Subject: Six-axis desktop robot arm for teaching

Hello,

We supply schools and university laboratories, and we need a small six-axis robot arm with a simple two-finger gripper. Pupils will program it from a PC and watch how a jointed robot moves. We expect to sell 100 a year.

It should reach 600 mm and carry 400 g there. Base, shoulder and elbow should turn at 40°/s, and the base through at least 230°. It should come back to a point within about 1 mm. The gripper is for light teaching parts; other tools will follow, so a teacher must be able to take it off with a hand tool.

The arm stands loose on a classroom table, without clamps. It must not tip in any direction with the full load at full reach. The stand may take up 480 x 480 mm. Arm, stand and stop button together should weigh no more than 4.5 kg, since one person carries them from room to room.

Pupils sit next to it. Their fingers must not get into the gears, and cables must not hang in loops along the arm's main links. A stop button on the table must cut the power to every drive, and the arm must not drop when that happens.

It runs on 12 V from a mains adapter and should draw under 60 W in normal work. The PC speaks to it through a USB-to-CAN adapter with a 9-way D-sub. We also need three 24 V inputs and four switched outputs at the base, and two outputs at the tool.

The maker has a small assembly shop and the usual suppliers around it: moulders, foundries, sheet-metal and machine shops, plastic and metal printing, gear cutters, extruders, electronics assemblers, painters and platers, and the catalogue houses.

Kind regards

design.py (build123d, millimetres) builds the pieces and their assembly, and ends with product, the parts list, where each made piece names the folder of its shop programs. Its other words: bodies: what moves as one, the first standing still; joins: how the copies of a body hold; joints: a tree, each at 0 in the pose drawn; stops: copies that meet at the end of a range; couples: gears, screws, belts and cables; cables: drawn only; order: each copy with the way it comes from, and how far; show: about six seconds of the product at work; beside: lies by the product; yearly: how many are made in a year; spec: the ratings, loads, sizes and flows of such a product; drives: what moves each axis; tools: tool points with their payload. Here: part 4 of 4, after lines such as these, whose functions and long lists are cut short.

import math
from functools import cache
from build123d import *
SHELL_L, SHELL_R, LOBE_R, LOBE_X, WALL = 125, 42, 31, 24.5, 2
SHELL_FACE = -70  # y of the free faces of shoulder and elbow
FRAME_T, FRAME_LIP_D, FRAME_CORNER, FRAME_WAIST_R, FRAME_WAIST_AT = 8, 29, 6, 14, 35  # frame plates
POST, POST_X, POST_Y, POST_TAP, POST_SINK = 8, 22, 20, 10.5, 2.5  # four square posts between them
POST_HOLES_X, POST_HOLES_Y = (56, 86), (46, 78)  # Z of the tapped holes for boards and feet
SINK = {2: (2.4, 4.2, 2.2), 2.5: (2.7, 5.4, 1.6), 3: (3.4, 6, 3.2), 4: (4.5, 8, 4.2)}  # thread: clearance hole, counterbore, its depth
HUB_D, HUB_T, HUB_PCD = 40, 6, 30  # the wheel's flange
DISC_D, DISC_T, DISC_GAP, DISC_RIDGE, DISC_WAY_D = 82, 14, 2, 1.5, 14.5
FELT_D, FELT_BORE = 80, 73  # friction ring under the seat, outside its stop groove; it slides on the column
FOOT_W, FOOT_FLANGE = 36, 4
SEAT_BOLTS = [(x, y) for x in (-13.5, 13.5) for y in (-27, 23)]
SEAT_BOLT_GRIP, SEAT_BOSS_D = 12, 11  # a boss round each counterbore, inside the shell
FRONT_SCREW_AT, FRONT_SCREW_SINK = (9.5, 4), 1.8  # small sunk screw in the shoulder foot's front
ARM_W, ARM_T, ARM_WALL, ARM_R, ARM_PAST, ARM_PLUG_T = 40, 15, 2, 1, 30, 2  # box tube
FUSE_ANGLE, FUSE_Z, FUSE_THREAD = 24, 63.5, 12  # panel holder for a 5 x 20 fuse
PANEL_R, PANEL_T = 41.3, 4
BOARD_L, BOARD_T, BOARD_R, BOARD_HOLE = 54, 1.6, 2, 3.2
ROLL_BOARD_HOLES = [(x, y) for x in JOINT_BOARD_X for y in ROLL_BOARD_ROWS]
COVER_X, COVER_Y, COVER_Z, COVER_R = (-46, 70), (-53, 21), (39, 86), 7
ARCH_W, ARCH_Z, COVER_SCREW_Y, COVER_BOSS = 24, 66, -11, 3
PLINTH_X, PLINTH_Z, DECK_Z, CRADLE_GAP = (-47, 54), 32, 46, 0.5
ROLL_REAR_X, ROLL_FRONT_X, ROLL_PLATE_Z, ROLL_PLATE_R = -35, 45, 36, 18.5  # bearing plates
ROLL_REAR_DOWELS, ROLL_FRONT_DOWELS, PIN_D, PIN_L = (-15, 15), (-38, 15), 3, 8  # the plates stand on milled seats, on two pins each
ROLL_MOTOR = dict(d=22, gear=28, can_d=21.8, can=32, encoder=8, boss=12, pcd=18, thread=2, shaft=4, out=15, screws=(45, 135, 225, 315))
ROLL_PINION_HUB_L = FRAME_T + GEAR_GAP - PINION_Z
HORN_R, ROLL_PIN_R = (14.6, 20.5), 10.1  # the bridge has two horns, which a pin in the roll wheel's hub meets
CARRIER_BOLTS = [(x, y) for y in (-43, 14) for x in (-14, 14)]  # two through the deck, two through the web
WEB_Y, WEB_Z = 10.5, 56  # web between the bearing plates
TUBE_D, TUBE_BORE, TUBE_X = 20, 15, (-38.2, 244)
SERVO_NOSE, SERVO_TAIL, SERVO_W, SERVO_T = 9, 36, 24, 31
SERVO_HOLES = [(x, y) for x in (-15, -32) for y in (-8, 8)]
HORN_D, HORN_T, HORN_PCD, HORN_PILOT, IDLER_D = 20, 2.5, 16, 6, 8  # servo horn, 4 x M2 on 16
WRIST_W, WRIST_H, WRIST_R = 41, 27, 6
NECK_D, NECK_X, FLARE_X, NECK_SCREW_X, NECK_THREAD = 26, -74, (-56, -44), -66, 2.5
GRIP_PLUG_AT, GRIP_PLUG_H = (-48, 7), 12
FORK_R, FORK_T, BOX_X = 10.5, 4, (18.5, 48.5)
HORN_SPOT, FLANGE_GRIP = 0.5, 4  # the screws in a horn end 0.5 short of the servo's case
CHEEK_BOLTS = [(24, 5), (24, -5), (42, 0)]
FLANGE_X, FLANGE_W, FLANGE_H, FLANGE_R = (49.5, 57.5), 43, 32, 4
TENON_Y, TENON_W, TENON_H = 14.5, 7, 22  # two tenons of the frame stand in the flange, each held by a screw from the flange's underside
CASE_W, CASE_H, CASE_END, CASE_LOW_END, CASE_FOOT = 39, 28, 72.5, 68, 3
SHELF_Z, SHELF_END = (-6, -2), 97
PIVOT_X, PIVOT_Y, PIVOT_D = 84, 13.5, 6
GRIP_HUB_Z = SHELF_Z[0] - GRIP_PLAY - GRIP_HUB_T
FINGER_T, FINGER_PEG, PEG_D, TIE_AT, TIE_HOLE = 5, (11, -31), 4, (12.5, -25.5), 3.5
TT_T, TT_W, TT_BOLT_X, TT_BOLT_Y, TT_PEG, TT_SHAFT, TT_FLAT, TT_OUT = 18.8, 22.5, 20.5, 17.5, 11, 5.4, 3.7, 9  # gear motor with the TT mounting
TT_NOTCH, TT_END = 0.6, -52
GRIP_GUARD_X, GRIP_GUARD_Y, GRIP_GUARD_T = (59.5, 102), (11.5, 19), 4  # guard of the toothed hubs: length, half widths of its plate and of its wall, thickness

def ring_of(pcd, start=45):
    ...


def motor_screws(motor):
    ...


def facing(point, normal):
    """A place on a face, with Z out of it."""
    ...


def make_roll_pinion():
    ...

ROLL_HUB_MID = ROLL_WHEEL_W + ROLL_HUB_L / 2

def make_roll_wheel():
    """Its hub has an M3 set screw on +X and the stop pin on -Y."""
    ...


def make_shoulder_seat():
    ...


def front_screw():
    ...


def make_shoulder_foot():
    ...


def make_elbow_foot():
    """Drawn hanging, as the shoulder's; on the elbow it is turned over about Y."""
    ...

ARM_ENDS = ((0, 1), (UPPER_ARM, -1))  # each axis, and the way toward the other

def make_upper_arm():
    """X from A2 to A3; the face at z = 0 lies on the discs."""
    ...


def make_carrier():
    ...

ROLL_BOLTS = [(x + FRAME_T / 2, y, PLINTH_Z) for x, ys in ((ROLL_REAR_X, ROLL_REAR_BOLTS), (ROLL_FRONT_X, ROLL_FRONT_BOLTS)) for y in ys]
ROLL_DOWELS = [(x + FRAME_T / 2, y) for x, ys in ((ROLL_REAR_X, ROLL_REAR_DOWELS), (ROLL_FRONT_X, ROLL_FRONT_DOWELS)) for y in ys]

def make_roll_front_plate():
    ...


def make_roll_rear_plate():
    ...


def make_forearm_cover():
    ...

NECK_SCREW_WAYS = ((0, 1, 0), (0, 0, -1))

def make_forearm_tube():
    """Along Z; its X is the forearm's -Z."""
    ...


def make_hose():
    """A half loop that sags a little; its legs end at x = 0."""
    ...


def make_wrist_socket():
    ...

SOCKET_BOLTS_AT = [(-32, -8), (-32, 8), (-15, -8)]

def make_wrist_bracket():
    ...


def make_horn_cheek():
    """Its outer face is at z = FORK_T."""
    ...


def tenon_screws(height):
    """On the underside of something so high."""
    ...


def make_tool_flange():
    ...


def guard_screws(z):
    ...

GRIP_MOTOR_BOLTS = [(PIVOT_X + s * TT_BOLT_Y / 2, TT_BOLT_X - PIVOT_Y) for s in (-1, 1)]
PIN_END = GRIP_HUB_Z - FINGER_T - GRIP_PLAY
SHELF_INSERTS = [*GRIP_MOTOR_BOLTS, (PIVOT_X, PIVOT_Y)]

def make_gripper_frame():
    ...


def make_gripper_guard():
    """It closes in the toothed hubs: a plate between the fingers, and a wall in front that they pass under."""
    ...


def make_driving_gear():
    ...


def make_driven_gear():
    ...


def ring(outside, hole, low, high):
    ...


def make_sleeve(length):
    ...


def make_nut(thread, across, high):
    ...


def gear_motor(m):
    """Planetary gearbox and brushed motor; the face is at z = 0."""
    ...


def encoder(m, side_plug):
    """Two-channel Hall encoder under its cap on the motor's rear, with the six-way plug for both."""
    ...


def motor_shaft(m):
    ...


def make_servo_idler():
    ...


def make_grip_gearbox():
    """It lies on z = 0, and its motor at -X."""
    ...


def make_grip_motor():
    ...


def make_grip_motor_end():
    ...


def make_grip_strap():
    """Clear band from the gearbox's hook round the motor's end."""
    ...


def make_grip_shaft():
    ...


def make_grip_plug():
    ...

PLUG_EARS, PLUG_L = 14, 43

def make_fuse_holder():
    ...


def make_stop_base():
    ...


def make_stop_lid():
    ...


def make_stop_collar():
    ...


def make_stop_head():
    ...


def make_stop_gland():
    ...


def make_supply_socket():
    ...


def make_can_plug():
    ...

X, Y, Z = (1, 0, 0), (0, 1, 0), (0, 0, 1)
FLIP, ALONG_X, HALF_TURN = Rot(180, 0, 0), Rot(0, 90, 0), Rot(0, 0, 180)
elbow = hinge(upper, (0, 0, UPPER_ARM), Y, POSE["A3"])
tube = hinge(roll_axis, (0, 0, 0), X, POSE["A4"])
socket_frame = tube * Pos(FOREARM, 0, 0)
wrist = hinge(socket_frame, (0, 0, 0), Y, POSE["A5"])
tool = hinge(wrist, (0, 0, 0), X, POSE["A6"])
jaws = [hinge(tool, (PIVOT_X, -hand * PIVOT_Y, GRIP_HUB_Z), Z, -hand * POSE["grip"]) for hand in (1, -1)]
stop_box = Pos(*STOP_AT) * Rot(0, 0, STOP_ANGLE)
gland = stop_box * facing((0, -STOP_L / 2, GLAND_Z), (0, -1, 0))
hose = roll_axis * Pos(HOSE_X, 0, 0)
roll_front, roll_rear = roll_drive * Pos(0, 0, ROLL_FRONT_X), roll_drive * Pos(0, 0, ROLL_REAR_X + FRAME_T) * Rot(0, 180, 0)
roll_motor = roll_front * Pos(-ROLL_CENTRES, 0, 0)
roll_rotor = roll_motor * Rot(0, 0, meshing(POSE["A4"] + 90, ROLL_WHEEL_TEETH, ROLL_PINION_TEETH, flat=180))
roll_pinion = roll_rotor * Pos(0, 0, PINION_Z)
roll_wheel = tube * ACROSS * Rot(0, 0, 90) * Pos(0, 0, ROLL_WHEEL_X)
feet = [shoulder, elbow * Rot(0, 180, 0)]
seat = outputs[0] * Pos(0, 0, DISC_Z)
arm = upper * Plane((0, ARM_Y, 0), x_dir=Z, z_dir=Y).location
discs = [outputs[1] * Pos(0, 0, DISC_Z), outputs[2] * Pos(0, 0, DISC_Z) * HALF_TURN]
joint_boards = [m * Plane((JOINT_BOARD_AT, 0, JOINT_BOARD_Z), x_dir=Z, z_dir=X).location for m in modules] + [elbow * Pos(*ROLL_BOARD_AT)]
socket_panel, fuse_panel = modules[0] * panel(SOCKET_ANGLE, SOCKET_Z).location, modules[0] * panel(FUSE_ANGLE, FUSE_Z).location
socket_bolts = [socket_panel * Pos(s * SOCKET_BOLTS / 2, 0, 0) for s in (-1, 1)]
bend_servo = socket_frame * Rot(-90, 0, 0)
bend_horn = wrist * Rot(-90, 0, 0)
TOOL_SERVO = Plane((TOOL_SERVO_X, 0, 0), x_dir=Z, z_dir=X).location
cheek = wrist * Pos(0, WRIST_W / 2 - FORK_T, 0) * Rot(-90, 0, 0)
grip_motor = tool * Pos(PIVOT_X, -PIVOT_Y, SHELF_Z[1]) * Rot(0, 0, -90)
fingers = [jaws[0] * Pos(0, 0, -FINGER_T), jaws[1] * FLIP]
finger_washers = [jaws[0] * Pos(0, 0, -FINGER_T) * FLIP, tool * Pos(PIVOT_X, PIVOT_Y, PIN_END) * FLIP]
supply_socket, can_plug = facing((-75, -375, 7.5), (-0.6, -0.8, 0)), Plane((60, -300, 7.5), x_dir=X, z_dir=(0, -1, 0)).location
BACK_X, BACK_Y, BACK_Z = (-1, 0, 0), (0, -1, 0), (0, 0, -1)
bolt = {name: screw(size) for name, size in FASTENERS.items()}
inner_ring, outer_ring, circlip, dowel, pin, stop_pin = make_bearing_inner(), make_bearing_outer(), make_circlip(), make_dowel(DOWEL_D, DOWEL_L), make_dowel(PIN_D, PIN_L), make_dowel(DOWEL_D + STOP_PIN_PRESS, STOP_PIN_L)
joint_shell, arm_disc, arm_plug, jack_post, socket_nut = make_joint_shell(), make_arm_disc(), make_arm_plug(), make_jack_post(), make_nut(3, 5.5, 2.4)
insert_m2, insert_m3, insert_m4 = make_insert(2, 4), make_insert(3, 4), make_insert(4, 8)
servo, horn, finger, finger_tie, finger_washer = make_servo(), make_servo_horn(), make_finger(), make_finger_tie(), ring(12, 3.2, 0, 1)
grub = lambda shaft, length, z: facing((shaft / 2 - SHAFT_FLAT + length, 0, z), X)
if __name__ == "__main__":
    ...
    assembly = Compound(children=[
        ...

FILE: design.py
        *[p * Pos(0, 0, PLUG_EARS) * bolt["Plug screw"] for p in socket_bolts],  # Plug screw
        fuse_panel * make_fuse_holder(),  # Fuse holder-1
        fuse_panel * Pos(0, 0, -PANEL_T - 2) * make_nut(FUSE_THREAD, 14, 3),  # Fuse nut-1
        seat * make_shoulder_seat(),  # Shoulder seat-1
        seat * ring(FELT_D, FELT_BORE, -DISC_GAP, 0),  # Friction ring-1
        *[seat * Pos(x, y, DISC_T - SINK[4][2]) * bolt["Seat screw"] for x, y in ring_of(HUB_PCD)],  # Seat screw
        *[seat * Pos(x, y, DISC_T) * insert_m4 for x, y in SEAT_BOLTS],  # Seat insert
        feet[0] * make_shoulder_foot(),  # Shoulder foot-1
        feet[0] * front_screw() * Pos(0, 0, -FRONT_SCREW_SINK) * bolt["Front screw"],  # Front screw-1
        feet[1] * make_elbow_foot(),  # Elbow foot-1
        *[f * Pos(x, z + SHELL_FACE, -POST_Y - POST / 2 - FOOT_FLANGE) * FLIP * bolt["Foot screw"] for f in feet for x in (-POST_X, POST_X) for z in POST_HOLES_Y],  # Foot screw
        *[seat * Pos(x, y, DISC_T + SEAT_BOLT_GRIP) * bolt["Shoulder screw"] for x, y in SEAT_BOLTS],  # Shoulder screw
        *[p * arm_disc for p in discs],  # Arm disc
        arm * make_upper_arm(),  # Upper arm-1
        *[arm * Pos(x + u, v, ARM_WALL) * bolt["Arm screw"] for x, _ in ARM_ENDS for u, v in ring_of(HUB_PCD)],  # Arm screw
        *[arm * Pos(x - way * ARM_PAST, 0, ARM_T / 2) * Rot(0, -90 * way, 0) * arm_plug for x, way in ARM_ENDS],  # Arm plug
        elbow * make_carrier(),  # Carrier-1
        *[elbow * Pos(x, y, SHELL_R + CRADLE_GAP) * insert_m4 for x, y in CARRIER_BOLTS],  # Foot insert
        *[elbow * Pos(x, y, DECK_Z) * bolt["Carrier screw"] for x, y in CARRIER_BOLTS[:2]],  # Carrier screw
        *[elbow * Pos(x, y, WEB_Z) * bolt["Web screw"] for x, y in CARRIER_BOLTS[2:]],  # Web screw
        roll_rear * make_roll_rear_plate(),  # Roll rear plate-1
        roll_front * make_roll_front_plate(),  # Roll front plate-1
        *[elbow * Pos(x, y, ROLL_PLATE_Z - PIN_L / 2) * pin for x, y in ROLL_DOWELS],  # Roll dowel
        *[elbow * Pos(*p) * FLIP * Pos(0, 0, -0.1) * bolt["Roll plate screw"] for p in ROLL_BOLTS],  # Roll plate screw
        roll_motor * gear_motor(ROLL_MOTOR),  # Roll motor-1
        roll_motor * encoder(ROLL_MOTOR, side_plug=False),  # Roll encoder-1
        roll_rotor * motor_shaft(ROLL_MOTOR),  # Roll motor shaft-1
        *[roll_motor * Pos(x, y, FRAME_T - SINK[2][2]) * bolt["Roll motor screw"] for x, y in motor_screws(ROLL_MOTOR)],  # Roll motor screw
        roll_pinion * make_roll_pinion(),  # Roll pinion-1
        roll_pinion * grub(ROLL_MOTOR["shaft"], 3, ROLL_PINION_HUB_L / 2) * bolt["Pinion set screw"],  # Pinion set screw-4
        tube * ALONG_X * make_forearm_tube(),  # Forearm tube-1
        roll_wheel * make_roll_wheel(),  # Roll wheel-1
        roll_wheel * grub(TUBE_D, 4, ROLL_HUB_MID) * bolt["Wheel set screw"],  # Wheel set screw-1
        roll_wheel * facing((0, -ROLL_PIN_R, ROLL_HUB_MID), BACK_Y) * pin,  # Roll stop pin-1
        *[joint_boards[3] * Pos(x, y, BOARD_T) * bolt["Roll board screw"] for x, y in ROLL_BOARD_HOLES],  # Roll board screw
        hose * make_hose(),  # Hose-1
        elbow * make_forearm_cover(),  # Forearm cover-1
        elbow * Pos(ROLL_FRONT_X + FRAME_T / 2, COVER_SCREW_Y, COVER_Z[1] - 0.1) * bolt["Cover screw"],  # Cover screw-1
        socket_frame * make_wrist_socket(),  # Wrist socket-1
        *[socket_frame * facing(Vector(NECK_SCREW_X, 0, 0) + Vector(way) * (NECK_D / 2 - 0.5), way) * bolt["Neck screw"] for way in NECK_SCREW_WAYS],  # Neck screw
        socket_frame * Pos(*GRIP_PLUG_AT, WRIST_H / 2 - 4) * make_grip_plug(),  # Gripper connector-1
        *[p * servo for p in (bend_servo, wrist * TOOL_SERVO)],  # Servo
        *[p * horn for p in (bend_horn, tool * TOOL_SERVO)],  # Servo horn
        bend_servo * make_servo_idler(),  # Servo idler-1
        *[socket_frame * facing((x, WRIST_W / 2 - 0.1, z), Y) * bolt["Socket screw"] for x, z in SOCKET_BOLTS_AT],  # Socket screw
        wrist * make_wrist_bracket(),  # Wrist bracket-1
        *[wrist * facing((BOX_X[1] - 0.1, y, z), X) * bolt["Servo screw"] for z, y in SERVO_HOLES],  # Servo screw
        cheek * make_horn_cheek(),  # Horn cheek-1
        *[cheek * Pos(x, -z) * insert_m2 for x, z in CHEEK_BOLTS],  # Cheek insert
        *[cheek * Pos(x, -z, FORK_T - 0.1) * bolt["Cheek screw"] for x, z in CHEEK_BOLTS],  # Cheek screw
        *[cheek * Pos(x, y, FORK_T - HORN_SPOT) * bolt["Horn screw"] for x, y in ring_of(HORN_PCD)],  # Horn screw
        tool * make_tool_flange(),  # Tool flange-1
        *[tool * TOOL_SERVO * Pos(x, y, SERVO_T / 2 + HORN_T + FLANGE_GRIP) * bolt["Flange screw"] for x, y in ring_of(HORN_PCD)],  # Flange screw
        tool * make_gripper_frame(),  # Gripper frame-1
        tool * make_gripper_guard(),  # Gripper guard-1
        *[tool * p * bolt["Guard screw"] for p in guard_screws(-CASE_H / 2 - GRIP_GUARD_T)],  # Guard screw
        *[tool * p * insert_m3 for p in tenon_screws(TENON_H)],  # Tenon insert
        *[tool * p * bolt["Gripper screw"] for p in tenon_screws(FLANGE_H)],  # Gripper screw
        *[tool * Pos(x, y, SHELF_Z[1]) * insert_m3 for x, y in SHELF_INSERTS],  # Shelf insert
        grip_motor * make_grip_gearbox(),  # Grip gearbox-1
        grip_motor * make_grip_motor(),  # Grip motor-1
        grip_motor * make_grip_motor_end(),  # Grip motor end-1
        grip_motor * make_grip_strap(),  # Grip strap-1
        jaws[0] * Pos(0, 0, SHELF_Z[1] - GRIP_HUB_Z) * make_grip_shaft(),  # Grip shaft-1
        *[tool * Pos(x, y, SHELF_Z[1] + TT_T - TT_NOTCH) * bolt["Grip motor screw"] for x, y in GRIP_MOTOR_BOLTS],  # Grip motor screw
        jaws[0] * make_driving_gear(),  # Driving gear-1
        jaws[1] * make_driven_gear(),  # Driven gear-1
        *[p * finger for p in fingers],  # Finger
        *[j * Pos(TIE_AT[0], hand * TIE_AT[1], -FINGER_T) * finger_tie for j, hand in zip(jaws, (1, -1))],  # Finger tie
        *[p * finger_washer for p in finger_washers],  # Finger washer
        finger_washers[0] * Pos(0, 0, 1) * bolt["Finger screw"],  # Finger screw-1
        tool * Pos(PIVOT_X, PIVOT_Y, PIN_END) * make_sleeve(SHELF_Z[0] - PIN_END),  # Pivot sleeve-1
        finger_washers[1] * Pos(0, 0, 1) * bolt["Pivot screw"],  # Pivot screw-1
        stop_box * make_stop_base(),  # Stop base-1
        stop_box * make_stop_lid(),  # Stop lid-1
        stop_box * make_stop_collar(),  # Stop collar-1
        stop_box * make_stop_head(),  # Stop head-1
        gland * make_stop_gland(),  # Stop gland-1
        supply_socket * make_supply_socket(),  # Supply socket-1
        can_plug * make_can_plug(),  # CAN plug-1
    ])
